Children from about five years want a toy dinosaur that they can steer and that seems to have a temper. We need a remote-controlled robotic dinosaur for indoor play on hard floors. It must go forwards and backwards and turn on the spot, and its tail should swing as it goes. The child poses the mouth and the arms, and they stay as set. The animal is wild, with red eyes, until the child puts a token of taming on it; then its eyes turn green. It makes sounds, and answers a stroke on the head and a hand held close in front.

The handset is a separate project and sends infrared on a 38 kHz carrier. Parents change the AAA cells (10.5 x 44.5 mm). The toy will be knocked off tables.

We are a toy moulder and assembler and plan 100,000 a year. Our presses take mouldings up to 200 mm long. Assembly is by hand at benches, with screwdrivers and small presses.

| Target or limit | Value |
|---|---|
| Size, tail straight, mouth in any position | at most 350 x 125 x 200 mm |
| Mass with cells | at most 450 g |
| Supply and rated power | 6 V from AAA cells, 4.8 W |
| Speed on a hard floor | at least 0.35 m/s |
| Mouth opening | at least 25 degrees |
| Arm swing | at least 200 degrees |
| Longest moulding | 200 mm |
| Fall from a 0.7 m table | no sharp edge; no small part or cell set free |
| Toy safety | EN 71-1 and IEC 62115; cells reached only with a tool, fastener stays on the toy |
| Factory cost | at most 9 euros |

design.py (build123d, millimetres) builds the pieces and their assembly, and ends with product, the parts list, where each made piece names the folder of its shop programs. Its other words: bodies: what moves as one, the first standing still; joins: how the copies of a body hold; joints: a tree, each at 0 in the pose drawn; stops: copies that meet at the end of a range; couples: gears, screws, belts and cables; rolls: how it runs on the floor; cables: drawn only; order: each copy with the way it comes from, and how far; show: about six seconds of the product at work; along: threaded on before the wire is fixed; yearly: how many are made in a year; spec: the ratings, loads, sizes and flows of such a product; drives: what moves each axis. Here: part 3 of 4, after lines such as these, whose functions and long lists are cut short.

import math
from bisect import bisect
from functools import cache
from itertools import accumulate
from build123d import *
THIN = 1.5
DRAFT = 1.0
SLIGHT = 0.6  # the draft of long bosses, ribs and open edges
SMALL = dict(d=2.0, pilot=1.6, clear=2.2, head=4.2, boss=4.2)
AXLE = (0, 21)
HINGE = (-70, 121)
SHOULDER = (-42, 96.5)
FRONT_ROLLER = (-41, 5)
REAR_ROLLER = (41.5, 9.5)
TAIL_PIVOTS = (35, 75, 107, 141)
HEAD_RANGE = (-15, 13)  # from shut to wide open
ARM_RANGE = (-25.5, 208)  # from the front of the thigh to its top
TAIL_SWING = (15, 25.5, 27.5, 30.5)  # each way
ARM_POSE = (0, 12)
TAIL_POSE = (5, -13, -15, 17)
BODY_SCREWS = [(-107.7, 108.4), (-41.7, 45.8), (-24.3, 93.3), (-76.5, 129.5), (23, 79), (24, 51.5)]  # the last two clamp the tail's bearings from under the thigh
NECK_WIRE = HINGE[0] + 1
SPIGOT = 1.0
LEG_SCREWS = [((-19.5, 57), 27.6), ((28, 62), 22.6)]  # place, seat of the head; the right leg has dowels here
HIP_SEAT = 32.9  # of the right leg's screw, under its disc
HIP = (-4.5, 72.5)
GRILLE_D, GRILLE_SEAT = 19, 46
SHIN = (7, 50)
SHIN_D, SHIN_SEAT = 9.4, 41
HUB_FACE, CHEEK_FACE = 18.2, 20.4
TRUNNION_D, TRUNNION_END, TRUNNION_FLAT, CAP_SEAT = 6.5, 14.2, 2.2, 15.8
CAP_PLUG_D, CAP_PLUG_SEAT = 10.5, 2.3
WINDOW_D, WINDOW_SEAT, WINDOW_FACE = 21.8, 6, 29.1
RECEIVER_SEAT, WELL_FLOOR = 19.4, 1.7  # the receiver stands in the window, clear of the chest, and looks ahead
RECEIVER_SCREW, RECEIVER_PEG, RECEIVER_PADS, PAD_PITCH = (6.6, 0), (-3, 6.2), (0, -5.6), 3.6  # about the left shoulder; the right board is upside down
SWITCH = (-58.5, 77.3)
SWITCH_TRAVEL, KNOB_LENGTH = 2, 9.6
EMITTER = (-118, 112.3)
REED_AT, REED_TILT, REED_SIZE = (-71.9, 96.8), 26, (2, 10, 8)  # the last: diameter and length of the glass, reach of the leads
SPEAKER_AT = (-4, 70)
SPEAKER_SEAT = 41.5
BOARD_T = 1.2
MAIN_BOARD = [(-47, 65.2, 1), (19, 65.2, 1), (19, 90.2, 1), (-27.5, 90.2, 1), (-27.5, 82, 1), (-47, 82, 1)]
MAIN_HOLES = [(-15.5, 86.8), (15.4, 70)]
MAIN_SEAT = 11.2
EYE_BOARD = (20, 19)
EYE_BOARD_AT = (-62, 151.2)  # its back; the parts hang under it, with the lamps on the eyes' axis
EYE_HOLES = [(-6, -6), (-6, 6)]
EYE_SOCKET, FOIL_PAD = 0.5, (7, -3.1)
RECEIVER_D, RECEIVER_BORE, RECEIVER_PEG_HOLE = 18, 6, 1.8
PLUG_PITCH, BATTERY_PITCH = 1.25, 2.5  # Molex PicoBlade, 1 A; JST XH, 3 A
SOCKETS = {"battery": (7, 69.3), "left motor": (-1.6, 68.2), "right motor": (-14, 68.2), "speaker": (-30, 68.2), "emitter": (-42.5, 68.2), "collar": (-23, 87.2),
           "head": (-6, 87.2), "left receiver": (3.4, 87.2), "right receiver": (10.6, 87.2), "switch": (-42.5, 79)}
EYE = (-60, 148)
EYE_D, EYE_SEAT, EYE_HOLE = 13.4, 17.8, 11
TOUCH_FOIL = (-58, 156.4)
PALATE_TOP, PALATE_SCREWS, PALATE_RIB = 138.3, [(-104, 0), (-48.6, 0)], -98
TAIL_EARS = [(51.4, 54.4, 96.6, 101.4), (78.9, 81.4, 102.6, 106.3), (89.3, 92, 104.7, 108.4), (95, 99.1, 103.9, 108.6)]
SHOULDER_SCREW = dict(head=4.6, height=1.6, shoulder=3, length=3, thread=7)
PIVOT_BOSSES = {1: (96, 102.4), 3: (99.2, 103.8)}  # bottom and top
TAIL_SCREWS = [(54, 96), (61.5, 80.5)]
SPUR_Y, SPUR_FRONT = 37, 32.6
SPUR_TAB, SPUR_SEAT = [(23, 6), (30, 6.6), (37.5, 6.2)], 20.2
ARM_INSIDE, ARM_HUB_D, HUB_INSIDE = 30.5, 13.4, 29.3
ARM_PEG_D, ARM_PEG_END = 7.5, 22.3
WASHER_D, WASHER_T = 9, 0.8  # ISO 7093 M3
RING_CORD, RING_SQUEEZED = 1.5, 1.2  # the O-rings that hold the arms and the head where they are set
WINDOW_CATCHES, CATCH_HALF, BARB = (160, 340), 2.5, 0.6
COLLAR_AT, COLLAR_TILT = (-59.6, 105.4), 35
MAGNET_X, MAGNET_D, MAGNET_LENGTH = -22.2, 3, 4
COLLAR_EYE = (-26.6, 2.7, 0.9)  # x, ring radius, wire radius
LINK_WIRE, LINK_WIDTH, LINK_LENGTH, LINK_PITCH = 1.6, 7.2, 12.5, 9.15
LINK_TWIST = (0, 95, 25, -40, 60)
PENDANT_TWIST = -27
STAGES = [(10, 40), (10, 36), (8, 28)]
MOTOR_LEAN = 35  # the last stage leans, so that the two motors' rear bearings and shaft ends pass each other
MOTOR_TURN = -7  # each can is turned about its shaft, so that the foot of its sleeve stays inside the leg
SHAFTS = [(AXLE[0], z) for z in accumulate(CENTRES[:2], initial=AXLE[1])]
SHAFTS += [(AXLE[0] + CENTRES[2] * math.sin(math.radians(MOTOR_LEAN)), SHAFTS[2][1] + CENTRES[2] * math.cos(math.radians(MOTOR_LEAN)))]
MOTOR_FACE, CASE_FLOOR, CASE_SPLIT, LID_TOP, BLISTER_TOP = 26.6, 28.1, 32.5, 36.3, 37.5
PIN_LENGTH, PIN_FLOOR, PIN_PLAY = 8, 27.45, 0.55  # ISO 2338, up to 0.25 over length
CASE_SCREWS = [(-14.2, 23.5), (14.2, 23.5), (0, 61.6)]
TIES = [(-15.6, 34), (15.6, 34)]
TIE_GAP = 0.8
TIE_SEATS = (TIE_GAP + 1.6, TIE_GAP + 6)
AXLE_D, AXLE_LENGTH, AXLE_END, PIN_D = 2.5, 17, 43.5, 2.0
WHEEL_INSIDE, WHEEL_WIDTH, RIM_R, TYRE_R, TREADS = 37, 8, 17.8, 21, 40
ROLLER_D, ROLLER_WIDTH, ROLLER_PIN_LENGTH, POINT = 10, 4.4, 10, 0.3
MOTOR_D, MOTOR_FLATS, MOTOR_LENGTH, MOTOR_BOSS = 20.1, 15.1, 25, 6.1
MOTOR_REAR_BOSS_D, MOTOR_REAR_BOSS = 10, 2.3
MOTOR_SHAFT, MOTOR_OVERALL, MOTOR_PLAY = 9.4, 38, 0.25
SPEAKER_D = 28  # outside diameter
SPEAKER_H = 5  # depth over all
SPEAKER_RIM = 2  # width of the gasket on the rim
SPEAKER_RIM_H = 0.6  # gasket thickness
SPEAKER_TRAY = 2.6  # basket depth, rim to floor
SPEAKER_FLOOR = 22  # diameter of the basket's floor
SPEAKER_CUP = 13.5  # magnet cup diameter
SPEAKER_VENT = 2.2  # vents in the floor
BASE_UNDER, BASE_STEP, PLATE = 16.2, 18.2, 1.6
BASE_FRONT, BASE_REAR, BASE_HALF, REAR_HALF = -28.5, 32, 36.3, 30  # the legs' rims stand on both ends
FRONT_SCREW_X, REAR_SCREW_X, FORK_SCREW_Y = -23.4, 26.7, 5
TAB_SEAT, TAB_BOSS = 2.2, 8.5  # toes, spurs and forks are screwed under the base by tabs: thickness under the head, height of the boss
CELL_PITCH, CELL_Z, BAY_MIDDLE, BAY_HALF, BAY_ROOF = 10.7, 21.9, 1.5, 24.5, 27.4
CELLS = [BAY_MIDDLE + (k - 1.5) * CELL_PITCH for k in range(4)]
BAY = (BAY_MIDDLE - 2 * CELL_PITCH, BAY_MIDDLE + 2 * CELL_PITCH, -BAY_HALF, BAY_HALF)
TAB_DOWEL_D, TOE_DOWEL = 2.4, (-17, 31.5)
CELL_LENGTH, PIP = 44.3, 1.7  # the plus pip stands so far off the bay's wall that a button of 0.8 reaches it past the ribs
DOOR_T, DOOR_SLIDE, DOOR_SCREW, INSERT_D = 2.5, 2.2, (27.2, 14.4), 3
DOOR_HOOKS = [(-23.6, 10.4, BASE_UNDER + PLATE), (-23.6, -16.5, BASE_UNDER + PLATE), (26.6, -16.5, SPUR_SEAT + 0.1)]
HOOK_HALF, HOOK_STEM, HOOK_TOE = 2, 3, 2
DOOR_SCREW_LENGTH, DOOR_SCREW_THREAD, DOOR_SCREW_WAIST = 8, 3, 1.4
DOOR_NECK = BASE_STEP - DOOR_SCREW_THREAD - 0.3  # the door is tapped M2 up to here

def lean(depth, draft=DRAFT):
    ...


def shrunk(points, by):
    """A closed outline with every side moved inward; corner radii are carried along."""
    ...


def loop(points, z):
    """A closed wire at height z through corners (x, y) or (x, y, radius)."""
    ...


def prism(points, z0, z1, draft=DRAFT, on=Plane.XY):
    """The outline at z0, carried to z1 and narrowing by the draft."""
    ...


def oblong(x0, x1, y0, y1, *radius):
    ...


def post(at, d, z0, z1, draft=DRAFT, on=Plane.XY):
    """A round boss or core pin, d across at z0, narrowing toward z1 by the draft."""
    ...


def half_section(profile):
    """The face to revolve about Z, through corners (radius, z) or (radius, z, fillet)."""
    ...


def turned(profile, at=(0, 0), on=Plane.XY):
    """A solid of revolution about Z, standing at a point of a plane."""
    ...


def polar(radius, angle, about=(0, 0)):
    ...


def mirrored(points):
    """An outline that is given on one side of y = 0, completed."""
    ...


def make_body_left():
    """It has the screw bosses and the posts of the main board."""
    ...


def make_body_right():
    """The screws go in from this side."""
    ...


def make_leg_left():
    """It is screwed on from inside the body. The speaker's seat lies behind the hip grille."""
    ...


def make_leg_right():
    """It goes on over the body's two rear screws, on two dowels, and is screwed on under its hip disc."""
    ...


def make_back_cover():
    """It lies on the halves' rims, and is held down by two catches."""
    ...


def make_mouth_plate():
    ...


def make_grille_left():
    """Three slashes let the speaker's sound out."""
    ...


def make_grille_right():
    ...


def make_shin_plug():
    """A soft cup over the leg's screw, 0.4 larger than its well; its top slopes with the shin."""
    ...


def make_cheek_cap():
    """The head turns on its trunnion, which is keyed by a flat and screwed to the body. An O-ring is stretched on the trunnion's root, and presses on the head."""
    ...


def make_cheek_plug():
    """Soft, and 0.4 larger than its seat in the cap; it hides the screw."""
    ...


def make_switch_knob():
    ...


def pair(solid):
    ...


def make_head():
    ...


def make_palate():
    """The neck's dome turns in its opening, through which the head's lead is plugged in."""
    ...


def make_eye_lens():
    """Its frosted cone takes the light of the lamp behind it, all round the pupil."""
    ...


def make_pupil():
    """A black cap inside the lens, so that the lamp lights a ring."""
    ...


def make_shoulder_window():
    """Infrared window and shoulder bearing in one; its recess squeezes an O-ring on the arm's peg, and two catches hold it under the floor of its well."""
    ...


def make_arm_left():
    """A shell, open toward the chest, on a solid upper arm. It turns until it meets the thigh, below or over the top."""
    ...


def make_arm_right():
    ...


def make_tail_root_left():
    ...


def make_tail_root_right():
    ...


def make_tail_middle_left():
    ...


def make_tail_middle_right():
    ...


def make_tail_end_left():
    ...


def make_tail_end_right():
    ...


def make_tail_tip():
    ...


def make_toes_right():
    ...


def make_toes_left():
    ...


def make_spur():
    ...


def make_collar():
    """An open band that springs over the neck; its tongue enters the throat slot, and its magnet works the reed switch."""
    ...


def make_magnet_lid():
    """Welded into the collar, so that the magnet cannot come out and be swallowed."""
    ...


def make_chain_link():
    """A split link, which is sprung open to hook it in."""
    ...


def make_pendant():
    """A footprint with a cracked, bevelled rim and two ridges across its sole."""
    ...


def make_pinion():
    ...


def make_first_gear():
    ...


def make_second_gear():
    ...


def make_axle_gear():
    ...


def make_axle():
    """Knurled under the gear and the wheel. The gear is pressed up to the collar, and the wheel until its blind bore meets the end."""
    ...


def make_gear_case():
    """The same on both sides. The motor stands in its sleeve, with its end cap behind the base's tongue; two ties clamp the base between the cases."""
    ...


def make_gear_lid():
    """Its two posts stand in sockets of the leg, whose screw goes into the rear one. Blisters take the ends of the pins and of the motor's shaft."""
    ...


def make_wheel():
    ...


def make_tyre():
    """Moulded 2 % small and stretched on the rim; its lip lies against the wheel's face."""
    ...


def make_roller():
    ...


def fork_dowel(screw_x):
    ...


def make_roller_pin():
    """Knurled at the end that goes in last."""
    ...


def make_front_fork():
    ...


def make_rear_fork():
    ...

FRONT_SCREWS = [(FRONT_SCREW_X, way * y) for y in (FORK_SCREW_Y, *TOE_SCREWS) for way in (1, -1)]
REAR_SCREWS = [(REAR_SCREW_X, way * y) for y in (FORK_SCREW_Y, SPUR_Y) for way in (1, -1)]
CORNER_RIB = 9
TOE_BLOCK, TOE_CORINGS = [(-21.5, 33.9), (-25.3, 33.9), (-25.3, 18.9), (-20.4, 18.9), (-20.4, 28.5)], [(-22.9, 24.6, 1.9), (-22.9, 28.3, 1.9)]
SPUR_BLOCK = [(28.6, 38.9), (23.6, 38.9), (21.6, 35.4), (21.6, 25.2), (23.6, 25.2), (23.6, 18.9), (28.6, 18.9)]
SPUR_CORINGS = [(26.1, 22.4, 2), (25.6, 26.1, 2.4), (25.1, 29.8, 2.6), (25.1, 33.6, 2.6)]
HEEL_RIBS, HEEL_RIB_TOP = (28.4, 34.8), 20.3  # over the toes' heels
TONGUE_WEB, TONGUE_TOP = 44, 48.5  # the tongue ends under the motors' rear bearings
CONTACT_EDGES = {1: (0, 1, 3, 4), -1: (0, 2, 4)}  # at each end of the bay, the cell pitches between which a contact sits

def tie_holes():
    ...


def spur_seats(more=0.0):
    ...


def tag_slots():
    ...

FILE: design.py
def make_base():
    side, step = MOTOR_FACE - 0.2, BAY[1] + 1.2
    plan = [(BASE_FRONT, BASE_HALF), (-12.7, BASE_HALF), (-12.7, side), (12.7, side), (12.7, REAR_HALF), (step, REAR_HALF)]
    rows = ((FRONT_SCREWS, BASE_UNDER), (REAR_SCREWS, BASE_STEP))
    tongue = MOTOR_FACE - MOTOR_LENGTH - MOTOR_PLAY + lean(SHAFTS[3][1] - BAY_ROOF, SLIGHT)
    with BuildPart() as base:
        add(prism(mirrored(plan), BASE_UNDER, BASE_UNDER + PLATE))
        add(prism(oblong(BAY[1] - 1.4, step, -REAR_HALF + 0.1, REAR_HALF - 0.1), BASE_UNDER + 1, BASE_STEP + 1, 0))
        add(prism(oblong(BAY[1] - 0.3, BASE_REAR, -REAR_HALF + 0.05, REAR_HALF - 0.05, 1), BASE_STEP, SPUR_SEAT + 0.1))
        add(prism(shrunk(oblong(*BAY), -1.45), BASE_UNDER + 0.5, BAY_ROOF + THIN, SLIGHT))
        add(pair(prism(oblong(AXLE[0] - 2, AXLE[0] + 2, BAY_HALF + 0.5, side - 0.05), BASE_UNDER + 0.5, BAY_ROOF, SLIGHT)))  # backs the axle while its wheel is pressed on
        for row, z in rows:  # ribs tie the forks' bosses to the bay
            for x, y in row[:2]:
                add([post((x, y), SMALL["boss"] + 0.2, z + 0.5, z + TAB_BOSS), prism(oblong(*sorted((x, BAY_MIDDLE)), y - 1.7, y + 1.7), z + 0.5, z + TAB_BOSS - 0.4)])
        for block, corings, z in ((TOE_BLOCK, TOE_CORINGS, BASE_UNDER), (SPUR_BLOCK, SPUR_CORINGS, BASE_STEP)):
            add(pair(prism(block, z + 0.5, z + CORNER_RIB)))
            add([hole for x, y, d in corings for hole in pair(post((x, y), d, z + CORNER_RIB + 0.2, max(z, SPUR_SEAT * (x > 0)) + PLATE))], mode=Mode.SUBTRACT)
        add([rib for y in HEEL_RIBS for rib in pair(prism(oblong(FRONT_SCREW_X, -13, y - 1.2, y + 1.2), BASE_UNDER + 0.5, HEEL_RIB_TOP))])
        # the lugs for the ties, the web between them, and the tongue that keeps both motors in their sleeves
        add([prism(oblong(x - 3.4, x + 3.4, -TIE_GAP - 0.06, TIE_GAP + 0.06), BAY_ROOF + 0.5, z + 3.4, SLIGHT) for x, z in TIES])
        add(prism([(TIES[0][0], BAY_ROOF + 0.5), (TIES[1][0], BAY_ROOF + 0.5), (TIES[1][0] - 3, TIES[1][1]), (0, TONGUE_WEB), (TIES[0][0] + 3, TIES[0][1])], -1, 1, 0, Plane.XZ)
            & prism(oblong(TIES[0][0] + 2.5, TIES[1][0] - 2.5, -TIE_GAP, TIE_GAP), BAY_ROOF, TONGUE_TOP, SLIGHT))
        add(prism(oblong(-1.2, 1.2, -tongue, tongue), BAY_ROOF + 0.5, TONGUE_TOP, SLIGHT))
        add(post(DOOR_SCREW, 6.2, BASE_STEP + 0.5, BASE_STEP + 5.5))
        add(prism(oblong(*BAY), BAY_ROOF, BASE_UNDER - 1, -SLIGHT), mode=Mode.SUBTRACT)
        for way, edges in CONTACT_EDGES.items():
            for x in (BAY[0] + k * CELL_PITCH for k in edges):
                tee = [(x - 1.4, 22.7), (x + 1.4, 22.7), (x + 1.4, 23.5), (x + 0.45, 23.5), (x + 0.45, 25.2), (x - 0.45, 25.2), (x - 0.45, 23.5), (x - 1.4, 23.5)]
                add(prism([(min(max(px, BAY[0] - 0.9), BAY[1] + 0.9), way * py) for px, py in tee], BASE_UNDER + 1.5, BAY_ROOF + 0.5, -SLIGHT))
        add([post(at, SMALL["pilot"] - 0.08, z + CORNER_RIB + 0.3, z - 0.5, -0.5) for row, z in rows for at in row] + tie_holes(), mode=Mode.SUBTRACT)
        dowels = [fork_dowel(FRONT_SCREW_X), fork_dowel(REAR_SCREW_X), TOE_DOWEL, (TOE_DOWEL[0], -TOE_DOWEL[1])]
        add([post(at, TAB_DOWEL_D + 0.2, BASE_UNDER - 1, SPUR_SEAT + 1, 0) for at in dowels], mode=Mode.SUBTRACT)
        add([prism(oblong(x - HOOK_HALF - 0.2, x + HOOK_HALF + 0.2, y - 0.1, y + HOOK_STEM + DOOR_SLIDE + 0.2), BASE_UNDER - 1, top + 0.5, 0) for x, y, top in DOOR_HOOKS],
            mode=Mode.SUBTRACT)
        add(tag_slots() + spur_seats(), mode=Mode.SUBTRACT)
        add(post(DOOR_SCREW, INSERT_D, BASE_STEP - 1, BASE_STEP + 6, 0), mode=Mode.SUBTRACT)  # for a heat-set insert, M2 x 4
    return base.part


def make_battery_door():
    """It also shuts the contacts into their slots. Its screw is turned through a tapped neck once, and then hangs in it by the waist, with the thread in a pocket."""
    under, (screw_x, screw_y) = BASE_UNDER - DOOR_T, DOOR_SCREW
    with BuildPart() as door:
        add(prism(oblong(BAY[0] - 0.8, BAY[1] + 0.9, -BAY_HALF - 1.6, BAY_HALF - 0.6, 1.5), under, BASE_UNDER, 0))
        add(prism(oblong(BAY[1] - 2, screw_x + 3.4, screw_y - 4.4, screw_y + 4.4, 2), under, BASE_UNDER, 0))
        add(post(DOOR_SCREW, 5.2, BASE_UNDER - 0.5, BASE_STEP))
        add(prism(oblong(CELLS[0] - 3.5, CELLS[0] + 1.4, 20, BAY_HALF + 0.5, 1), under, BASE_UNDER, 0))
        for x, y, top in DOOR_HOOKS:
            add(prism(oblong(*sorted((BAY_MIDDLE, x + math.copysign(HOOK_HALF, x))), y, y + HOOK_STEM + 1.5), under, BASE_UNDER, 0))
            crown, tip = top + 2.3, y - HOOK_TOE
            hook = [(y + HOOK_STEM, BASE_UNDER - 0.5), (y + HOOK_STEM - 0.1, crown), (tip + 0.05, crown), (tip, top + 0.5), (tip + 0.6, top + 0.1), (y, top + 0.1), (y + 0.05, BASE_UNDER - 0.5)]
            add(prism(hook, x - HOOK_HALF, x + HOOK_HALF, 0, Plane.YZ) & prism(oblong(x - HOOK_HALF, x + HOOK_HALF, tip - 1, y + 5), BASE_UNDER - 0.5, crown + 1, SLIGHT))
        add([prism(oblong(x - 0.5, x + 0.5, -18, 18), BASE_UNDER - 0.5, BASE_UNDER + 2.6) for x in (BAY_MIDDLE - CELL_PITCH, BAY_MIDDLE, BAY_MIDDLE + CELL_PITCH)])
        add([post(DOOR_SCREW, 2, under - 1, BASE_STEP, 0), post(DOOR_SCREW, 2.5, DOOR_NECK, BASE_STEP + 1, -DRAFT)], mode=Mode.SUBTRACT)
    return door.part


# ---- Boards
def on_main_board(at):
    """From (x, z) to the board's own frame: its lower rear corner, seen from the parts' side, which faces the robot's right."""
    return MAIN_BOARD[1][0] - at[0], at[1] - MAIN_BOARD[1][1], *at[2:]


def make_main_board():
    with BuildPart() as laminate:
        with BuildSketch():
            add(Face(loop([on_main_board(corner) for corner in MAIN_BOARD[::-1]], 0)))
            with Locations(*map(on_main_board, MAIN_HOLES)):
                Circle(SMALL["clear"] / 2, mode=Mode.SUBTRACT)
        extrude(amount=BOARD_T)
    return laminate.part


def make_eye_board():
    with BuildPart() as laminate:
        with BuildSketch():
            RectangleRounded(*EYE_BOARD, 2)
            with Locations(*EYE_HOLES):
                Circle(SMALL["clear"] / 2, mode=Mode.SUBTRACT)
        extrude(amount=BOARD_T)
    return laminate.part


def make_receiver_board():
    with BuildPart() as laminate:
        with BuildSketch():
            Circle(RECEIVER_D / 2)
            Circle(RECEIVER_BORE / 2, mode=Mode.SUBTRACT)  # clears the arm's screw
            for at, d in ((RECEIVER_SCREW, SMALL["clear"]), (RECEIVER_PEG, RECEIVER_PEG_HOLE)):
                with Locations(at):
                    Circle(d / 2, mode=Mode.SUBTRACT)
        extrude(amount=BOARD_T)
    return laminate.part


# ---- Bought parts
def make_screw(d, length):
    """Pan-head tapping screw with a cross recess."""
    r = 0.95 * d
    with BuildPart() as screw:
        revolve(half_section([(0, -length), (0.1 * d, -length), (d / 2, 0.8 * d - length), (d / 2, 0), (r, 0), (r, 0.83 * d, 0.4 * d), (0, 0.83 * d)]), Axis.Z)
        with Locations((0, 0, 0.83 * d)):
            Box(d, 0.22 * d, 0.9 * d, mode=Mode.SUBTRACT)
            Box(0.22 * d, d, 0.9 * d, mode=Mode.SUBTRACT)
    return screw.part


def make_shoulder_screw():
    head, height, shoulder, length, thread = SHOULDER_SCREW.values()
    with BuildPart() as screw:
        revolve(half_section([(0, -thread), (0.7, -thread), (1, 0.6 - thread), (1, 0), (shoulder / 2, 0), (shoulder / 2, length), (head / 2, length), (head / 2, length + height, 0.9),
                              (0, length + height)]), Axis.Z)
        with Locations((0, 0, length + height)):
            Box(2.2, 0.5, 2, mode=Mode.SUBTRACT)
            Box(0.5, 2.2, 2, mode=Mode.SUBTRACT)
    return screw.part


def make_door_screw():
    end, start, waist = -DOOR_SCREW_LENGTH, DOOR_SCREW_THREAD - DOOR_SCREW_LENGTH, DOOR_SCREW_WAIST / 2
    with BuildPart() as screw:
        revolve(half_section([(0, end), (0.75, end), (1, end + 0.25), (1, start), (waist, start + 0.15), (waist, 0), (2, 0), (2, 1.6, 0.9), (0, 1.6)]), Axis.Z)
        with Locations((0, 0, 1.6)):
            Box(2, 0.45, 1.8, mode=Mode.SUBTRACT)
            Box(0.45, 2, 1.8, mode=Mode.SUBTRACT)
    return screw.part


def make_door_insert():
    with BuildPart() as insert:
        with BuildSketch():
            Circle(INSERT_D / 2)
            Circle(1, mode=Mode.SUBTRACT)
        extrude(amount=-4)
    return insert.part


def make_rod(d, length, edge=0.2):
    with BuildPart() as rod:
        Cylinder(d / 2, length, align=(Align.CENTER, Align.CENTER, Align.MIN))
        chamfer(rod.edges().filter_by(GeomType.CIRCLE), edge)
    return rod.part


def make_washer():
    with BuildPart() as washer:
        Cylinder(WASHER_D / 2, WASHER_T, align=(Align.CENTER, Align.CENTER, Align.MIN))
        fillet(washer.edges().filter_by(GeomType.CIRCLE).sort_by(Axis.Z)[-1], 0.2 * WASHER_T)
        Hole(1.6)
    return washer.part


def make_o_ring(bore):
    with BuildPart() as o_ring:
        Torus((bore + RING_CORD) / 2, RING_CORD / 2)
    return o_ring.part


def make_motor():
    with BuildPart() as motor:
        for top, length, less in ((0, MOTOR_LENGTH - 5, 0), (5 - MOTOR_LENGTH, 5, 0.6)):
            with BuildSketch(Plane.XY.offset(top)):
                Circle((MOTOR_D - less) / 2)
                Rectangle(MOTOR_FLATS - less, MOTOR_D, mode=Mode.INTERSECT)
            extrude(amount=-length)
        fillet(motor.faces().sort_by(Axis.Z)[-1].edges(), 0.9)
        add([post((0, 0), MOTOR_BOSS, 1.6, -1, 0), post((0, 0), MOTOR_REAR_BOSS_D, 1 - MOTOR_LENGTH, -MOTOR_LENGTH - MOTOR_REAR_BOSS, 0)])
        with Locations(*((MOTOR_FLATS / 2 + 0.5, y, 2 - MOTOR_LENGTH) for y in (-3.5, 3.5))):
            Box(2.4, 2, 0.4)  # terminals
        add(post((0, 0), 2.04, -MOTOR_OVERALL, 2, 0), mode=Mode.SUBTRACT)
    return motor.part


def make_motor_shaft():
    return make_rod(2, MOTOR_OVERALL)


def make_cell():
    with BuildPart() as cell:
        revolve(half_section([(0, 0), (4.75, 0), (5.15, 0.5), (5.15, 42.6), (4.75, 43.1), (1.85, 43.1), (1.85, CELL_LENGTH), (0, CELL_LENGTH)]), Axis.Z)
    return cell.part


def make_contact(poles, tag=False):
    """A plated battery contact: a conical spring for each "-", 7 long when free, a pip for each "+", and barbs that bite in the bay's slots."""
    half, spring = len(poles) * CELL_PITCH / 2 - 0.65, 2 * BAY_HALF - CELL_LENGTH - PIP
    with BuildPart() as contact:
        add(prism(oblong(-half, half, -5.2, 5.2, 0.5), 0, 0.3, 0))
        with Locations((0.35 - half, 0, 0.5), (half - 0.35, 0, 0.5)):
            Box(0.7, 2, 1)
        for k, pole in enumerate(poles):
            at = ((k - (len(poles) - 1) / 2) * CELL_PITCH, 0)
            coils = [(3.2 - 0.4 * n - dr, 0.3 + (spring - 0.3) * (n + dz) / 4) for n in range(4) for dr, dz in ((0, 0), (0, 0.6), (0.4, 0.6))]
            add(turned([*coils, (1.6, spring), (1.1, spring), (2.3, 0.3)] if pole == "-" else [(0, 0.3), (2.6, 0.3), (1.6, PIP), (0, PIP)], at))
        if tag:
            add(prism(oblong(-1, 1, 5, 8, 0.4), 0.1, 0.4, 0))
    return contact.part


def make_speaker_basket():
    a, b, g = SPEAKER_D / 2 - SPEAKER_RIM - 0.8, SPEAKER_FLOOR / 2, -SPEAKER_RIM_H
    with BuildPart() as basket:
        with BuildSketch(Plane.XZ):  # 0.5 mm sheet, pressed to a tray with a flat rim
            with BuildLine():
                Polyline((0, -SPEAKER_TRAY), (b, -SPEAKER_TRAY), (a, g), (SPEAKER_D / 2, g), (SPEAKER_D / 2, g - 0.5), (a + 0.5, g - 0.5), (b + 0.4, -SPEAKER_TRAY - 0.5),
                         (0, -SPEAKER_TRAY - 0.5), close=True)
            make_face()
        revolve(axis=Axis.Z)
        with PolarLocations((SPEAKER_CUP + SPEAKER_FLOOR) / 4, 6):
            Cylinder(SPEAKER_VENT / 2, 100, mode=Mode.SUBTRACT)
        with Locations((0, 0, -SPEAKER_H)):
            Cylinder(SPEAKER_CUP / 2, SPEAKER_H - SPEAKER_TRAY, align=(Align.CENTER, Align.CENTER, Align.MIN))  # the magnet in its cup
        fillet(basket.edges().group_by(Axis.Z)[0], 0.5)
    return basket.part


def make_speaker_cone():
    a, g, c = SPEAKER_D / 2 - SPEAKER_RIM, -SPEAKER_RIM_H, SPEAKER_CUP * 0.36
    roll, low = 0.07 * SPEAKER_D, -SPEAKER_TRAY + 0.6
    with BuildPart() as cone:
        with BuildSketch(Plane.XZ):  # rim, roll, cone and dome: one curve drawn twice, 0.25 mm apart
            with BuildLine():
                for up in (0, 0.25):
                    Line((a - 0.02, g + up), (a - 0.8, g + up))
                    ThreePointArc((a - 0.8, g + up), (a - 0.8 - roll / 2, g + up + 0.1 * roll), (a - 0.8 - roll, g + up))
                    Line((a - 0.8 - roll, g + up), (c, low + up))
                    ThreePointArc((c, low + up), (c / 2, low + up + 0.19 * c), (0, low + up + 0.25 * c))
                Line((a - 0.02, g), (a - 0.02, g + 0.25))
                Line((0, low + 0.25 * c), (0, low + 0.25 * c + 0.25))
            make_face()
        revolve(axis=Axis.Z)
    return cone.part


def make_speaker_gasket():
    with BuildPart() as gasket:
        Cylinder(SPEAKER_D / 2, SPEAKER_RIM_H, align=(Align.CENTER, Align.CENTER, Align.MAX))
        Cylinder(SPEAKER_D / 2 - SPEAKER_RIM, SPEAKER_RIM_H, align=(Align.CENTER, Align.CENTER, Align.MAX), mode=Mode.SUBTRACT)
    return gasket.part


def make_speaker_terminals():
    wide = (SPEAKER_FLOOR - SPEAKER_CUP) / 2 - 0.6
    with BuildPart() as terminals:
        with Locations((0, -(SPEAKER_FLOOR + SPEAKER_CUP) / 4, -SPEAKER_TRAY - 0.5)):
            Box(SPEAKER_CUP * 0.38, wide, 0.6, align=(Align.CENTER, Align.CENTER, Align.MAX))
        with Locations((-SPEAKER_CUP * 0.1, -(SPEAKER_FLOOR + SPEAKER_CUP) / 4, -SPEAKER_TRAY - 1.1), (SPEAKER_CUP * 0.1, -(SPEAKER_FLOOR + SPEAKER_CUP) / 4, -SPEAKER_TRAY - 1.1)):
            Cylinder(min(wide, SPEAKER_CUP * 0.2) * 0.4, 0.2, align=(Align.CENTER, Align.CENTER, Align.MAX))  # solder
    return terminals.part


def make_switch_body():
    with BuildPart() as body:
        Box(8.5, 3.7, 3.5, align=(Align.CENTER, Align.CENTER, Align.MIN))
        with Locations((0, 0, 3.5)):
            Box(SWITCH_TRAVEL + 2.2, 1.7, 2, mode=Mode.SUBTRACT)
        with Locations(*((x, 0, -1.2) for x in (-2.5, 0, 2.5))):
            Box(0.6, 0.4, 4)
    return body.part


def make_switch_lever():
    with BuildPart() as lever:
        Box(2, 1.5, 4.95, align=(Align.CENTER, Align.CENTER, Align.MIN))
    return lever.part


def make_emitter():
    with BuildPart() as led:
        revolve(half_section([(0, 0), (1.9, 0), (1.9, 1), (1.5, 1), (1.5, 5.2, 1.45), (0, 5.2)]), Axis.Z)
        with Locations((-1.25, 0, -2), (1.25, 0, -2)):
            Box(0.5, 0.5, 4)
    return led.part


def make_reed_switch():
    d, length, reach = REED_SIZE
    with BuildPart() as reed:
        Cylinder(d / 2, length)
        fillet(reed.edges().filter_by(GeomType.CIRCLE), 0.6)
        Cylinder(0.2, 2 * reach)
    return reed.part


def make_touch_foil():
    with BuildPart() as foil:
        Box(8.5, 7.5, 0.1, align=(Align.CENTER, Align.CENTER, Align.MAX))
    return foil.part


# ---- Places. A side is 1 for the left and -1 for the right
SIDES = (1, -1)
FLAT = Plane.XZ.location
COLLAR_PLACE = Pos(COLLAR_AT[0], 0, COLLAR_AT[1]) * Rot(0, -COLLAR_TILT, 0)
REED_PLACE = Pos(REED_AT[0], 0, REED_AT[1]) * Rot(0, -REED_TILT, 0)
SPEAKER_PLACE = FLAT * Pos(*SPEAKER_AT, SPEAKER_SEAT) * Rot(0, 0, -120)
CHAIN_TOP = polar(COLLAR_EYE[0] - COLLAR_EYE[1], COLLAR_TILT, COLLAR_AT)


def on_side(side, at=(0, 0), out=0):
    """At (x, z), so far out from the middle, with Z pointing out of that side and Y up."""
    return Plane((at[0], -side * out, at[1]), x_dir=(side, 0, 0), z_dir=(0, -side, 0)).location


def from_below(at, z):
    return Pos(*at, z) * Rot(180, 0, 0)


def facing_forward(x, y, z):
    return Plane((x, y, z), x_dir=(0, 1, 0), z_dir=(-1, 0, 0)).location


EYE_BOARD_PLACE = from_below((EYE_BOARD_AT[0], 0), EYE_BOARD_AT[1])


def receiver_place(side):
    return on_side(side, SHOULDER, RECEIVER_SEAT) * Rot(0, 0, 90 - 90 * side)


def motor_place(side):
    return on_side(side) * Pos(*SHAFTS[3], MOTOR_FACE) * Rot(0, 0, MOTOR_TURN)


def tail_place(k):
    """Where segment k lies, with all the pivots before it turned."""
    place = Location()
    for x, angle in list(zip(TAIL_PIVOTS, TAIL_POSE))[:k + 1]:
        place = place * Pos(x, 0, 0) * Rot(0, 0, angle) * Pos(-x, 0, 0)
    return place


def arm_place(side):
    return Pos(SHOULDER[0], -side * ARM_INSIDE, SHOULDER[1]) * Rot(0, ARM_POSE[side < 0], 0) * FLAT


def hanging(drop, twist):
    return Pos(CHAIN_TOP[0], 0, CHAIN_TOP[1] + COLLAR_EYE[2] - drop) * Rot(0, 0, twist) * FLAT


def cell_place(k):
    side = -1 if k % 2 == 0 else 1
    return on_side(side, (CELLS[k], CELL_Z), BAY_HALF - PIP - CELL_LENGTH)


if __name__ == "__main__":
    small, long, longer, large, leg_screw, pivot = make_screw(2, 6), make_screw(2, 8), make_screw(2, 10), make_screw(2.6, 8), make_screw(2.6, 12), make_shoulder_screw()
    gear_case, gear_lid, motor, motor_shaft, pinion = make_gear_case(), make_gear_lid(), make_motor(), make_motor_shaft(), make_pinion()
    first_gear, second_gear, axle_gear, axle, gear_pin = make_first_gear(), make_second_gear(), make_axle_gear(), make_axle(), make_rod(PIN_D, PIN_LENGTH)
    wheel, tyre, roller, roller_pin, spur, cell, bridge = make_wheel(), make_tyre(), make_roller(), make_roller_pin(), make_spur(), make_cell(), make_contact("+-")
    lens, pupil, cheek_cap, window, receiver, shin_plug, link = make_eye_lens(), make_pupil(), make_cheek_cap(), make_shoulder_window(), make_receiver_board(), make_shin_plug(), make_chain_link()
    arm_ring, head_ring, washer, cheek_plug = make_o_ring(ARM_PEG_D), make_o_ring(TRUNNION_D), make_washer(), make_cheek_plug()
    assembly = Compound(children=[
        FLAT * make_body_left(),  # Body left-1
        FLAT * make_body_right(),  # Body right-1
        *[on_side(-1, at, SPIGOT + PLATE) * large for at in BODY_SCREWS],  # Body screw
        FLAT * make_leg_left(),  # Leg left-1
        FLAT * make_leg_right(),  # Leg right-1
        *[on_side(side, SHIN, SHIN_SEAT + PLATE) * large for side in SIDES],  # Body screw
        *[on_side(-1, at, -seat) * leg_screw for at, seat in LEG_SCREWS],  # Leg screw
        on_side(-1, HIP, HIP_SEAT) * large,  # Body screw-9
        FLAT * make_back_cover(),  # Back cover-1
        make_mouth_plate(),  # Mouth plate-1
        on_side(1, HIP, GRILLE_SEAT) * make_grille_left(),  # Grille left-1
        on_side(1, HIP, -GRILLE_SEAT) * make_grille_right(),  # Grille right-1
        *[on_side(side, SHIN, SHIN_SEAT + PLATE) * Rot(0, 0, -41 * side) * shin_plug for side in SIDES],  # Shin plug
        *[on_side(side, HINGE, CHEEK_FACE) * cheek_cap for side in SIDES],  # Cheek cap
        *[on_side(side, HINGE, CHEEK_FACE + RING_SQUEEZED / 2 - 0.03) * head_ring for side in SIDES],  # Cheek ring
        *[on_side(side, HINGE, CAP_SEAT) * long for side in SIDES],  # Cap screw
        *[on_side(side, HINGE, CHEEK_FACE + CAP_PLUG_SEAT) * cheek_plug for side in SIDES],  # Cheek plug
        make_head(),  # Head-1
        *[on_side(side, EYE, EYE_SEAT) * lens for side in SIDES],  # Eye lens
        *[on_side(side, EYE, EYE_SEAT) * pupil for side in SIDES],  # Pupil
        Pos(TOUCH_FOIL[0], 0, TOUCH_FOIL[1]) * make_touch_foil(),  # Touch foil-1
        EYE_BOARD_PLACE * make_eye_board(),  # Eye board-1
        *[EYE_BOARD_PLACE * Pos(*at, BOARD_T) * small for at in EYE_HOLES],  # Small screw
        make_palate(),  # Palate-1
        *[from_below(at, PALATE_TOP - THIN) * small for at in PALATE_SCREWS],  # Palate screw
        *[on_side(side, SHOULDER, WINDOW_SEAT) * Rot(0, 0, (1 - side) * (90 - WINDOW_CATCHES[0])) * window for side in SIDES],  # Shoulder window
        *[receiver_place(side) * receiver for side in SIDES],  # Receiver board
        *[receiver_place(side) * Pos(*RECEIVER_SCREW, BOARD_T) * small for side in SIDES],  # Small screw
        arm_place(1) * make_arm_left(),  # Arm left-1
        arm_place(-1) * make_arm_right(),  # Arm right-1
        *[on_side(side, SHOULDER, WINDOW_FACE - 1.2) * arm_ring for side in SIDES],  # Shoulder ring
        *[on_side(-side, SHOULDER, -ARM_PEG_END) * washer for side in SIDES],  # Peg washer
        *[on_side(-side, SHOULDER, WASHER_T - ARM_PEG_END) * large for side in SIDES],  # Peg screw
        tail_place(0) * FLAT * make_tail_root_left(),  # Tail root left-1
        tail_place(0) * FLAT * make_tail_root_right(),  # Tail root right-1

        *[tail_place(0) * on_side(-1, at, SPIGOT + THIN) * small for at in TAIL_SCREWS],  # Small screw
        tail_place(1) * FLAT * make_tail_middle_left(),  # Tail middle left-1
        tail_place(1) * FLAT * make_tail_middle_right(),  # Tail middle right-1
        tail_place(0) * Pos(TAIL_PIVOTS[1], 0, PIVOT_BOSSES[1][1]) * pivot,  # Pivot screw-1
        tail_place(2) * FLAT * make_tail_end_left(),  # Tail end left-1
        tail_place(2) * FLAT * make_tail_end_right(),  # Tail end right-1
        tail_place(3) * FLAT * make_tail_tip(),  # Tail tip-1
        tail_place(2) * Pos(TAIL_PIVOTS[3], 0, PIVOT_BOSSES[3][1]) * pivot,  # Tip screw-1
        COLLAR_PLACE * make_collar(),  # Collar-1
        COLLAR_PLACE * Pos(MAGNET_X, 0, -MAGNET_LENGTH / 2) * make_rod(MAGNET_D, MAGNET_LENGTH),  # Collar magnet-1
        COLLAR_PLACE * Pos(MAGNET_X, 0, MAGNET_LENGTH / 2) * make_magnet_lid(),  # Magnet lid-1
        *[hanging((k + 0.5) * LINK_PITCH, twist) * link for k, twist in enumerate(LINK_TWIST)],  # Chain link
        hanging(len(LINK_TWIST) * LINK_PITCH - 2.3, PENDANT_TWIST) * make_pendant(),  # Pendant-1
        on_side(-1, MAIN_BOARD[1][:2], -MAIN_SEAT) * make_main_board(),  # Main board-1
        *[on_side(-1, at, BOARD_T - MAIN_SEAT) * small for at in MAIN_HOLES],  # Small screw
        SPEAKER_PLACE * make_speaker_basket(),  # Speaker basket-1
        SPEAKER_PLACE * make_speaker_cone(),  # Speaker cone-1
        SPEAKER_PLACE * make_speaker_gasket(),  # Speaker gasket-1
        SPEAKER_PLACE * make_speaker_terminals(),  # Speaker terminals-1
        facing_forward(SWITCH[0], 0, SWITCH[1]) * make_switch_body(),  # Switch body-1
        facing_forward(SWITCH[0] - 2.55, -SWITCH_TRAVEL / 2, SWITCH[1]) * make_switch_lever(),  # Switch lever-1
        facing_forward(SWITCH[0] - 4.9, -SWITCH_TRAVEL / 2, SWITCH[1]) * make_switch_knob(),  # Switch knob-1
        facing_forward(EMITTER[0], 0, EMITTER[1]) * make_emitter(),  # Infrared emitter-1
        REED_PLACE * make_reed_switch(),  # Reed switch-1
        make_base(),  # Base-1
        make_battery_door(),  # Battery door-1
        from_below(DOOR_SCREW, BASE_UNDER - DOOR_T) * make_door_screw(),  # Door screw-1
        from_below(DOOR_SCREW, BASE_STEP) * make_door_insert(),  # Door insert-1
        *[on_side(-1, ((CELLS[k] + CELLS[k + 1]) / 2, CELL_Z), -BAY_HALF) * bridge for k in (0, 2)],  # Bridge contact
        on_side(1, (BAY_MIDDLE, CELL_Z), -BAY_HALF) * Rot(0, 0, 180) * bridge,  # Bridge contact-3
        on_side(1, (CELLS[0], CELL_Z), -BAY_HALF) * make_contact("+", True),  # Plus contact-1
        on_side(1, (CELLS[3], CELL_Z), -BAY_HALF) * make_contact("-", True),  # Minus contact-1
        *[cell_place(k) * cell for k in range(4)],  # Cell
        *[on_side(side) * gear_case for side in SIDES],  # Gear case
        *[on_side(side) * gear_lid for side in SIDES],  # Gear lid
        *[on_side(side, at, CASE_SPLIT + THIN) * small for side in SIDES for at in CASE_SCREWS],  # Small screw
        *[on_side(side) * Pos(*TIES[0], TIE_SEATS[0]) * long for side in SIDES],  # Tie screw
        *[motor_place(side) * motor for side in SIDES],  # Motor
        *[on_side(side) * Pos(*SHAFTS[3], MOTOR_FACE + MOTOR_SHAFT - MOTOR_OVERALL) * motor_shaft for side in SIDES],  # Motor shaft
        *[on_side(side) * Pos(*SHAFTS[3]) * Rot(0, 0, -MOTOR_LEAN * (1 + STAGES[2][1] / STAGES[2][0])) * pinion for side in SIDES],  # Pinion
        *[on_side(side, SHAFTS[2]) * first_gear for side in SIDES],  # First gear
        *[on_side(side, SHAFTS[1]) * second_gear for side in SIDES],  # Second gear
        *[on_side(side, at, PIN_FLOOR) * gear_pin for side in SIDES for at in SHAFTS[1:3]],  # Gear pin
        *[on_side(side, AXLE) * axle_gear for side in SIDES],  # Axle gear
        *[on_side(side, AXLE, AXLE_END - AXLE_LENGTH) * axle for side in SIDES],  # Axle
        *[on_side(side, AXLE, WHEEL_INSIDE) * wheel for side in SIDES],  # Wheel
        *[on_side(side, AXLE, WHEEL_INSIDE) * tyre for side in SIDES],  # Tyre
        FLAT * make_front_fork(),  # Front fork-1
        FLAT * make_rear_fork(),  # Rear fork-1
        *[on_side(1, at) * roller for at in (FRONT_ROLLER, REAR_ROLLER)],  # Roller
        *[on_side(1, at, -ROLLER_PIN_LENGTH / 2) * roller_pin for at in (FRONT_ROLLER, REAR_ROLLER)],  # Roller pin
        make_toes_left(),  # Toes left-1
        make_toes_right(),  # Toes right-1
        *[Pos(0, -side * SPUR_Y, 0) * spur for side in SIDES],  # Spur
        *[from_below(at, z - TAB_SEAT) * longer for row, z in ((FRONT_SCREWS, BASE_UNDER), (REAR_SCREWS[:2], BASE_STEP), (REAR_SCREWS[2:], SPUR_SEAT)) for at in row],  # Tab screw
    ])


# ---- The product
BLACK, GREY, WHITE = "#141416 plastic", "#767b82 plastic", "white plastic"
ACETAL = "acetal (POM)"
TOY_MOTOR, LOUDSPEAKER = "FA-130 toy motor with knurled shaft, side terminals and suppressor, 6 V, 12500 rpm, 1 A stall", "small loudspeaker 28 x 5, 8 ohm, 0.5 W"
RATIO = math.prod(big / small for small, big in STAGES)
NAMES = {1: "left", -1: "right"}


def made(folder, material="ABS", finish=BLACK, **more):
    return {"folder": folder, "material": material, "finish": finish, **more}


def alike(names, material="ABS", finish=BLACK):
    return {name: made(name.lower().replace(" ", "_"), material, finish) for name in names}


def bought(name, material, finish, grams, **more):
    return {"bought": name, "material": material, "finish": finish, "grams": grams, **more}


def copies(name, *numbers):
    return [f"{name}-{n}" for n in numbers]


def put(what, way=None, travel=20, **more):
    return {"put": [what] if isinstance(what, str) else what, **({"from": way, "travel": travel} if way else {}), **more}


def hinge(name, on, moves, at, axis=(0, 1, 0), **more):
    return {"name": name, "type": "hinge", "on": on, "moves": moves, "at": list(at), "axis": list(axis), **more}


def across(at, y=0):
    return [at[0], y, at[1]]


def headings(spots):
    legs = [(b - a).normalized() for a, b in zip(spots, spots[1:])]
    return [(a + b).normalized() for a, b in zip([legs[0], *legs], [*legs, legs[-1]])]


def lead(d, colours, plugged, points, ends, in_head=0, level=0, twist=()):
    """Wires side by side from a socket of the main board, or from one point, through points to an end each.
    So many of the last places are in the head; from the place "level" on, the wires lie level, as the forks hold them.
    twist: the places between which the lead is turned about itself, and by how much, so that each wire meets its own pin."""
    x, z = SOCKETS.get(plugged, (0, 0))
    start = [(x, BOARD_T - MAIN_SEAT + 0.3, z), (x, -3.5, z)] if plugged else []
    middle = [Vector(p) for p in (*start, *points)] + [sum((Vector(p) for p in ends), Vector()) / len(ends)]
    ways = [Vector(0, 1, 0)] * len(start) + headings(middle)[len(start):]
    beside = list(accumulate(ways, lambda side, way: (side - way * side.dot(way)).normalized(), initial=Vector(1, 0, 0)))[1:]
    if twist:
        first, last, angle = twist
        beside = [side.rotate(Axis((0, 0, 0), way), angle * min(max((k - first) / (last - first), 0), 1)) for k, (side, way) in enumerate(zip(beside, ways))]
    if level:
        beside[level:] = [Vector(0, math.copysign(1, beside[level].Y), 0)] * len(beside[level:])
    ends = sorted(ends, key=lambda p: Vector(p).dot(beside[-2]))
    fanned = (Vector(ends[-1]) - Vector(ends[0])) * 0.6 / max(len(ends) - 1, 1)
    steps = [side * (PLUG_PITCH if k < len(start) else d + 0.02) for k, side in enumerate(beside[:-1])]
    steps[-1] = max(steps[-1], fanned, key=abs)
    wires = []
    for n, (colour, end) in enumerate(zip(colours, ends)):
        spots = [p + step * (n - (len(ends) - 1) / 2) for p, step in zip(middle, steps)] + [Vector(end)]
        own = ways[:len(start)] + headings(spots)[len(start):]
        through = [["head" if k >= len(spots) - in_head else "body", list(p), list(way)] for k, (p, way) in enumerate(zip(spots, own))]
        wires.append({"d": d, "finish": f"{colour} plastic", "through": through})
    return wires


def receiver_pads(side):
    return [(receiver_place(side) * Pos(RECEIVER_PADS[0] + k * PAD_PITCH, RECEIVER_PADS[1])).position for k in (-1, 0, 1)]


def tail_way(k, side):
    return list(tail_place(k).y_axis.direction * -side)


def motor_terminals(side):
    return [(motor_place(side) * Pos(MOTOR_FLATS / 2 + 1.7, y, 2 - MOTOR_LENGTH)).position for y in (-3.5, 3.5)]


BATTERY_PLUG = [[(SOCKETS["battery"][0] + way * BATTERY_PITCH / 2, y, SOCKETS["battery"][1]) for y in (BOARD_T - MAIN_SEAT + 0.3, -2)] for way in (-1, 1)]
UP, DOWN, LEFTWARD, RIGHTWARD = [0, 0, 1], [0, 0, -1], [0, -1, 0], [0, 1, 0]
TAIL_BODIES = ["body", "tail root", "tail middle", "tail end", "tail tip"]
TAIL_STOPS = [("Body", "Tail root"), ("Tail root", "Tail middle"), ("Tail middle", "Tail end")]
bodies, joints, couples, stops, joins, drive_groups, arm_groups = {"body": []}, [], [], [], [], [], []
for n, side in enumerate(SIDES, 1):
    name, out, inward = NAMES[side], [0, -side, 0], [0, side, 0]
    bodies |= {f"{name} wheel": [f"{piece}-{n}" for piece in ("Wheel", "Tyre", "Axle", "Axle gear")], f"{name} second gear": [f"Second gear-{n}"],
               f"{name} first gear": [f"First gear-{n}"],
               f"{name} rotor": [f"Motor shaft-{n}", f"Pinion-{n}"], f"{name} arm": [f"Arm {name}-1", f"Peg washer-{n}", f"Peg screw-{n}"]}
    train = [f"{name} {link}" for link in ("wheel", "second gear", "first gear", "rotor")]
    wheels = [f"{piece}-{n}" for piece in ("Axle gear", "Second gear", "First gear", "Pinion")]
    joints += [hinge(link, "body", link, (on_side(side) * Pos(*at, CASE_SPLIT)).position, LEFTWARD) for link, at in zip(train, SHAFTS)]
    couples += [{"follows": train[k + 1], "drive": train[k], "ratio": -big / small, "between": [wheels[k + 1], wheels[k]]} for k, (small, big) in enumerate(STAGES)]
    swing = [angle - ARM_POSE[n - 1] for angle in ARM_RANGE]
    joints += [hinge(f"{name} shoulder", "body", f"{name} arm", across(SHOULDER, -side * WINDOW_FACE), range=swing, holds_by=[f"Shoulder ring-{n}", f"Arm {name}-1"])]
    stops += [{"joint": f"{name} shoulder", "at": angle, "between": [f"Arm {name}-1", f"Leg {name}-1"]} for angle in swing]
    joins += [[f"Pinion-{n}", f"Motor shaft-{n}", "press"], [f"Axle gear-{n}", f"Axle-{n}", "press"], [f"Wheel-{n}", f"Axle-{n}", "press"],
              [f"Tyre-{n}", f"Wheel-{n}", "press"],  # stretched on
              [f"Eye lens-{n}", "Head-1", "glue"], [f"Pupil-{n}", f"Eye lens-{n}", "glue"], [f"Grille {name}-1", f"Leg {name}-1", "glue"],
              [f"Shin plug-{n}", f"Leg {name}-1", "press"], [f"Cheek plug-{n}", f"Cheek cap-{n}", "press"], [f"Shoulder window-{n}", f"Body {name}-1", "snap"]]
    drive_groups += [{"group": f"{name} motor", "steps": [put([f"Motor-{n}", f"Motor shaft-{n}"]), put(f"Pinion-{n}", out, 10)]},
                     {"group": f"{name} axle", "steps": [put(f"Axle-{n}"), put(f"Axle gear-{n}", inward, 10)]},
                     {"group": f"{name} drive", "steps": [put(f"Gear case-{n}"), put(f"@{name} motor", inward, 40), put(copies("Gear pin", 2 * n - 1, 2 * n), out, 10),
                                                          put(f"@{name} axle", out, 10), put(f"First gear-{n}", out, 10),
                                                          put(f"Second gear-{n}", out, 10), put(f"Gear lid-{n}", out, 15),
                                                          put(copies("Small screw", *range(6 + 3 * n, 9 + 3 * n)), out, 10)]},
                     {"group": f"{name} wheel", "steps": [put(f"Wheel-{n}"), put(f"Tyre-{n}", out, 12)]}]
    arm_groups += [{"group": f"{name} arm", "steps": [put(f"Shoulder window-{n}"), put(f"Shoulder ring-{n}", out, 5), put(f"Arm {name}-1", out, 12),
                                                      put(f"Peg washer-{n}", inward, 25), put(f"Peg screw-{n}", inward, 25)]},
                   {"group": f"{name} eye", "steps": [put(f"Eye lens-{n}"), put(f"Pupil-{n}", inward, 8)]},
                   {"group": f"{name} cheek", "steps": [put(f"Cheek cap-{n}"), put(f"Cheek ring-{n}", inward, 10)]}]
for k in range(4):
    swing = [way * TAIL_SWING[k] - TAIL_POSE[k] for way in (-1, 1)]
    joints += [hinge(f"tail {k + 1}", TAIL_BODIES[k], TAIL_BODIES[k + 1], (tail_place(k) * Pos(TAIL_PIVOTS[k], 0, TAIL_EARS[k][1])).position, UP, range=swing)]
    halves = ("left", "right") if k in (0, 3) else ("right", "left")
    for angle, half in zip(swing, halves):
        meeting = [f"{piece} {half}-1" for piece in TAIL_STOPS[k]] if k < 3 else [f"Tail end {half}-1", "Tail tip-1"]
        stops += [{"joint": f"tail {k + 1}", "at": angle, "between": meeting}]

product = {
    "name": "Remote-controlled robot dinosaur",
    "yearly": 100000,
    "pieces": {
        **alike(["Body left", "Body right", "Leg left", "Leg right", "Back cover", "Mouth plate", "Head", "Palate", "Cheek cap", "Pupil", "Switch knob", "Base", "Battery door", "Front fork",
                 "Rear fork", "Tail root left", "Tail root right", "Tail middle left", "Tail middle right", "Tail end left", "Tail end right"]),
        **alike(["Toes left", "Toes right", "Spur", "Wheel"], finish=GREY),
        **alike(["Arm left", "Arm right"], "PC", GREY),
        **alike(["Pinion", "First gear", "Second gear", "Axle gear"], ACETAL, WHITE),
        **alike(["Gear case", "Gear lid"], ACETAL),
        **alike(["Shin plug", "Cheek plug"], "TPE", "#1a1a1c plastic"),
        "Tail tip": made("tail_tip", "PVC", "#222224 plastic"),  # a soft, plasticised grade, which bends aside under a knock
        **alike(["Grille left", "Grille right"], finish="#55b8e6 plastic"),
        "Eye lens": made("eye_lens", "PC", "clear green plastic"),
        "Shoulder window": made("shoulder_window", "PC", "#3c1712 plastic"),
        "Magnet lid": made("magnet_lid", "PP", "#222224 plastic"),
        "Collar": made("collar", "PP", "#222224 plastic", flexible=True),
        "Chain link": made("chain_link", ACETAL),
        "Pendant": made("pendant", finish="#2c2c30 plastic"),
        "Roller": made("roller", ACETAL),
        "Tyre": made("tyre", "TPE", "black rubber"),
        **alike(["Axle", "Roller pin"], "cold-heading steel C10C", "nickel"),
        "Main board": made("main_board", "FR4", "green"),
        "Eye board": made("eye_board", "FR4", "green"),
        "Receiver board": made("receiver_board", "FR4", "green"),
        "Small screw": {"bought": "TAPPING 2x6"},
        "Tie screw": {"bought": "TAPPING 2x8"},
        "Tab screw": {"bought": "TAPPING 2x10"},
        "Cap screw": {"bought": "TAPPING 2x8"},
        "Palate screw": {"bought": "TAPPING 2x6"},
        "Body screw": {"bought": "TAPPING 2.6x8"},
        "Leg screw": {"bought": "TAPPING 2.6x12"},
        "Peg screw": {"bought": "TAPPING 2.6x8"},
        **{name: bought("shoulder screw for plastics 2 x 7, blunt, shoulder 3 x 3, pan head 4.6 with cross recess, nickel-plated", "steel", "nickel", 0.45,
                        threads=[{"male": True, "d": 2, "pitch": -0.8, "from": [0, 0, 0], "to": [0, 0, -SHOULDER_SCREW["thread"]]}]) for name in ("Pivot screw", "Tip screw")},
        "Peg washer": bought("large or penny washer ISO7093 M3, 9 x 0.8, zinc steel", "mild steel", "zinc steel", 0.35),
        "Shoulder ring": {"bought": "ORING 7.5x1.5"},
        "Cheek ring": {"bought": "ORING 6.5x1.5"},
        "Door screw": bought("captive pan-head screw M2 x 8, cross recess, 3 of thread on a 1.4 waist, zinc steel", "steel", "zinc steel", 0.2,
                             threads=[{"male": True, "d": 2, "pitch": 0.4, "from": [0, 0, DOOR_SCREW_THREAD - DOOR_SCREW_LENGTH], "to": [0, 0, -DOOR_SCREW_LENGTH]}]),
        "Door insert": {"bought": "INSERT M2x4"},
        "Gear pin": {"bought": "ISO2338 2x8"},
        "Cell": {"bought": "CELL AAA", "grams": 11.5},
        "Collar magnet": {"bought": "MAGNET 3x4"},
        "Motor": bought(TOY_MOTOR, "steel", "zinc steel", 16.6),
        "Motor shaft": bought(TOY_MOTOR, "steel", "steel", 0.3),
        "Speaker basket": bought(LOUDSPEAKER, "zinc steel", "zinc steel", 5.2),
        "Speaker cone": bought(LOUDSPEAKER, "paper or polyester film", "black", 0.16, flexible=True),
        "Speaker gasket": bought(LOUDSPEAKER, "grey board", "grey", 0.08),
        "Speaker terminals": bought(LOUDSPEAKER, "epoxy board with solder pads", "green", 0.03),
        "Switch body": bought("slide switch SPDT, 8.5 x 3.7, 2 mm travel, lever 4, 1 A", "steel", "zinc steel", 0.25),
        "Switch lever": bought("slide switch SPDT, 8.5 x 3.7, 2 mm travel, lever 4, 1 A", "pom", "black plastic", 0.04),
        "Infrared emitter": bought("infrared LED 3 mm, 940 nm, 50 mA", "epoxy", "clear", 0.1),
        "Reed switch": bought("glass reed switch 2 x 10, normally open, 10 to 15 ampere-turns, 0.5 A", "glass", "clear", 0.1),
        "Touch foil": bought("self-adhesive copper foil 8.5 x 7.5", "copper", "copper", 0.05),
        "Bridge contact": bought("AAA battery contact, double, with spring and pip, nickel-plated", "steel", "nickel", 0.7),
        "Plus contact": bought("AAA battery contact with pip and solder tag, nickel-plated", "steel", "nickel", 0.3),
        "Minus contact": bought("AAA battery contact with spring and solder tag, nickel-plated", "steel", "nickel", 0.4),
    },
    "bodies": {
        **bodies,
        "head": ["Head-1", "Touch foil-1", "Eye board-1", "Palate-1", *copies("Palate screw", 1, 2), *copies("Eye lens", 1, 2), *copies("Pupil", 1, 2), *copies("Small screw", 1, 2)],
        "tail root": ["Tail root left-1", "Tail root right-1", *copies("Small screw", 5, 6), "Pivot screw-1"],
        "tail middle": ["Tail middle left-1", "Tail middle right-1"],
        "tail end": ["Tail end left-1", "Tail end right-1", "Tip screw-1"],
        "tail tip": ["Tail tip-1"],
        "chain": [*copies("Chain link", 1, 2, 3, 4, 5), "Pendant-1"],
        "front roller": ["Roller-1"],
        "rear roller": ["Roller-2"],
        "switch": ["Switch lever-1", "Switch knob-1"],
    },
    "joins": [
        *joins,
        ["Tail middle left-1", "Tail middle right-1", "glue"], ["Tail end left-1", "Tail end right-1", "glue"],
        ["Speaker gasket-1", "Leg left-1", "glue"], ["Touch foil-1", "Head-1", "glue"], ["Mouth plate-1", "Body left-1", "glue"], ["Reed switch-1", "Body left-1", "glue"],
        ["Magnet lid-1", "Collar-1", "weld"], ["Collar-1", "Body left-1", "snap"], *(["Back cover-1", f"Body {name}-1", "snap"] for name in NAMES.values()),
        ["Roller pin-1", "Front fork-1", "press"], ["Roller pin-2", "Rear fork-1", "press"],
        ["Switch knob-1", "Switch lever-1", "press"],  # pushed on, and kept on by its flange behind the chest
        ["Door insert-1", "Base-1", "press"],  # knurled, and melted in
        *([contact, "Base-1", "press"] for contact in (*copies("Bridge contact", 1, 2, 3), "Plus contact-1", "Minus contact-1")),  # held by barbs
        *([f"Chain link-{k}", f"Chain link-{k + 1}", "linked"] for k in range(1, 5)), *(["Chain link-5", "Pendant-1", how] for how in ("linked", "snap")),
    ],
    "joints": [
        *joints,
        hinge("mouth", "body", "head", across(HINGE), range=list(HEAD_RANGE), holds_by=["Cheek ring-1", "Head-1"]),
        hinge("front roller", "body", "front roller", across(FRONT_ROLLER), LEFTWARD),
        hinge("rear roller", "body", "rear roller", across(REAR_ROLLER), LEFTWARD),
        hinge("chain", "body", "chain", across(CHAIN_TOP), slack=True),
        {"name": "power switch", "type": "slide", "on": "body", "moves": "switch", "at": across(SWITCH), "axis": RIGHTWARD, "range": [0, SWITCH_TRAVEL]},
    ],
    "stops": [*stops, *({"joint": "mouth", "at": angle, "between": ["Head-1", "Body left-1"]} for angle in HEAD_RANGE)],
    "couples": couples,
    # 0.7 mN m at best efficiency and 9,500 rpm, through 50.4 : 1 at 73 %; the tyres slip long before the motor stalls
    "drives": [{"joint": f"{NAMES[side]} wheel", "by": [f"Motor-{n}", f"Motor shaft-{n}"], "rated": round(0.0007 * RATIO * 0.73, 3), "peak": 0.08,
                "speed": round(9500 * 6 / RATIO)} for n, side in enumerate(SIDES, 1)],
    "rolls": {"along": [-1, 0, 0], "wheels": [["left wheel", "Tyre-1"], ["right wheel", "Tyre-2"], ["front roller", "Roller-1"]]},
    # Rails: 6 V from four AAA cells, by a 3 A plug, a 1.1 A resettable fuse and two 4 A MOSFETs, for the motors, the emitter and the regulator: 0.8 A running, 2.3 A at most;
    # 3.3 V from the 1 A regulator, for the controller, the speaker, the eyes and the receivers.
    # The chest switch, on a pair, carries only those MOSFETs' gate current, and cuts everything; the tilt sensor stops both motors.
    # Motors: each has a bridge of 4 A MOSFETs, a 1 A plug and a 28 AWG pair, and stalls at 0.9 A. The controller reads each bridge's shunt, ramps starts and reversals to stay
    # under 0.7 A, and stops a held wheel; failing that, the motor's own 0.3 A resettable fuse trips.
    # Speaker: a third bridge on two timer outputs, and a pair. Emitter: a transistor and a pair.
    # Receivers: three wires each to an input; the right one's lead is long enough to be plugged in with its half lying beside. Collar: the reed switch on a pair to an input.
    # Head: six wires for supply, lamps, touch foil and forehead light sensor, with a plug at each end, and a loop that lets it be plugged in 45 above its seat.
    # The head's lead goes pin to pin: 1 ground (black), 2 touch, 3 light, 4 and 5 lamps, 6 3.3 V (red); a receiver's likewise: 1 ground (black), 2 signal, 3 3.3 V (red).
    "cables": [
        *lead(1.1, ["red"], None, [*BATTERY_PLUG[0], (5.8, 2, 68), (6, 6, 62), (6.5, 8, 52), (6, 9.5, 42), (0, 12, 35), (-7.5, 16.5, 33), (-11.3, 21.6, 30.6)],
              [(CELLS[0], 24.2, 29.5)]),
        *lead(1.1, ["black"], None, [*BATTERY_PLUG[1], (8.2, 2, 68), (8, 6, 62), (8.2, 8, 52), (9, 11, 41), (10, 16.5, 33), (12.8, 21.6, 29.9)], [(CELLS[3], 24.2, 29.5)]),
        *lead(0.8, ["red", "red"], "switch", [(-44, 0, 78.8), (-48, -1.4, 77.8), (-51.5, -1.25, 77.3)], [(SWITCH[0] + 3, y, SWITCH[1]) for y in (0, -2.5)]),
        *lead(0.9, ["blue", "white"], "left motor", [(0, 0, 67.5), (5, 0.5, 64.8), (12, -2, 64.4), (17, -3.6, 63.8), (20.8, -3.6, 58.8), (18.7, -3.6, 52.8)], motor_terminals(1)),
        *lead(0.9, ["blue", "white"], "right motor", [(-15.5, 1, 67.5), (-20, 3.6, 64.4), (-22.9, 3.6, 58.3), (-19.2, 3.6, 52)], motor_terminals(-1)),
        *lead(0.8, ["yellow", "white"], "speaker", [(-30, 0.5, 66), (-30, 0.5, 61.5), (-29.5, -4.5, 59.8), (-28, -13, 61.5), (-24.5, -18, 69), (-22, -22, 75.5), (-21.2, -27, 77),
                                                    (-19.8, -32, 76.8), (-15.5, -35.3, 75.6)],
              [(SPEAKER_PLACE * Pos(way * SPEAKER_CUP * 0.1, -(SPEAKER_FLOOR + SPEAKER_CUP) / 4, -SPEAKER_TRAY - 1.3)).position for way in (1, -1)]),
        *lead(0.8, ["orange", "brown"], "emitter", [(-44, 2, 69.5), (-49, 6, 75), (-56, 5.5, 87), (-66, 2, 104), (-76, 0, 107.6), (-85, -2.5, 104.2), (-92, -2.5, 103.4),
                                                    (-99, -2.5, 102.6), (-108, 0, 102.6), (-112.8, 0, 106.5)],
              [(EMITTER[0] + 3.8, way * 1.25, EMITTER[1]) for way in (1, -1)], level=6),
        *lead(0.7, ["green", "green"], "collar", [(-25, 0, 86), (-31, -0.5, 83.5), (-42, -1.5, 83), (-53, -4, 85.5), (-59, -5, 89.5), (-64.5, -3.5, 96)],
              [(REED_PLACE * Pos(0.2, 0, way * (REED_SIZE[2] - 0.5))).position for way in (1, -1)]),
        *lead(0.7, ["black", "grey", "red"], "left receiver",
              [(2, 2, 87), (-6, 6, 86), (-20, 4.5, 85), (-32, 2.5, 85.5), (-39.5, 1.2, 88), (-42, -3, 90.7), (-42, -9, 90.9), (-42, -14.5, 90.9)], receiver_pads(1), twist=(3, 6, -180)),
        *lead(0.7, ["black", "grey", "red"], "right receiver",
              [(10.6, 4, 86), (10, 11, 80), (4, 14, 73), (-8, 14, 71), (-22, 13, 70), (-33, 11, 72), (-34, 8, 80), (-31.5, 2, 89), (-34, 0, 97), (-39.5, 0, 101), (-42, 3.5, 102),
               (-42, 9, 102.1), (-42, 14.5, 102.1)], receiver_pads(-1), twist=(4, 8, -180)),
        *lead(0.6, ["black", "yellow", "white", "green", "orange", "red"], "head",
              [(-6.3, 0.5, 84), (-11, 1.5, 77), (-22, 1.5, 74.5), (-36, 3, 77.5), (-50, 0, 87), (-58.6, -2.6, 99), (-60.2, -2.6, 105), (-62, -2.6, 111), (-67.3, 0, 126),
               (NECK_WIRE, 0, 138), (-71.5, 0, 141.8), (-78, 0, 141.6), (-88, 0, 140.6), (-92, 0, 144.2), (-88, 0, 147.8), (-76, 0, 146.7), (-68, 0, 144.6), (-64, 0, 142.6),
               (-61.7, 0, 144.4)], [(EYE_BOARD_PLACE * Pos(EYE_SOCKET, (k - 2.5) * PLUG_PITCH, BOARD_T + 0.3)).position for k in range(6)], 9, 6, (3, 6, 120)),
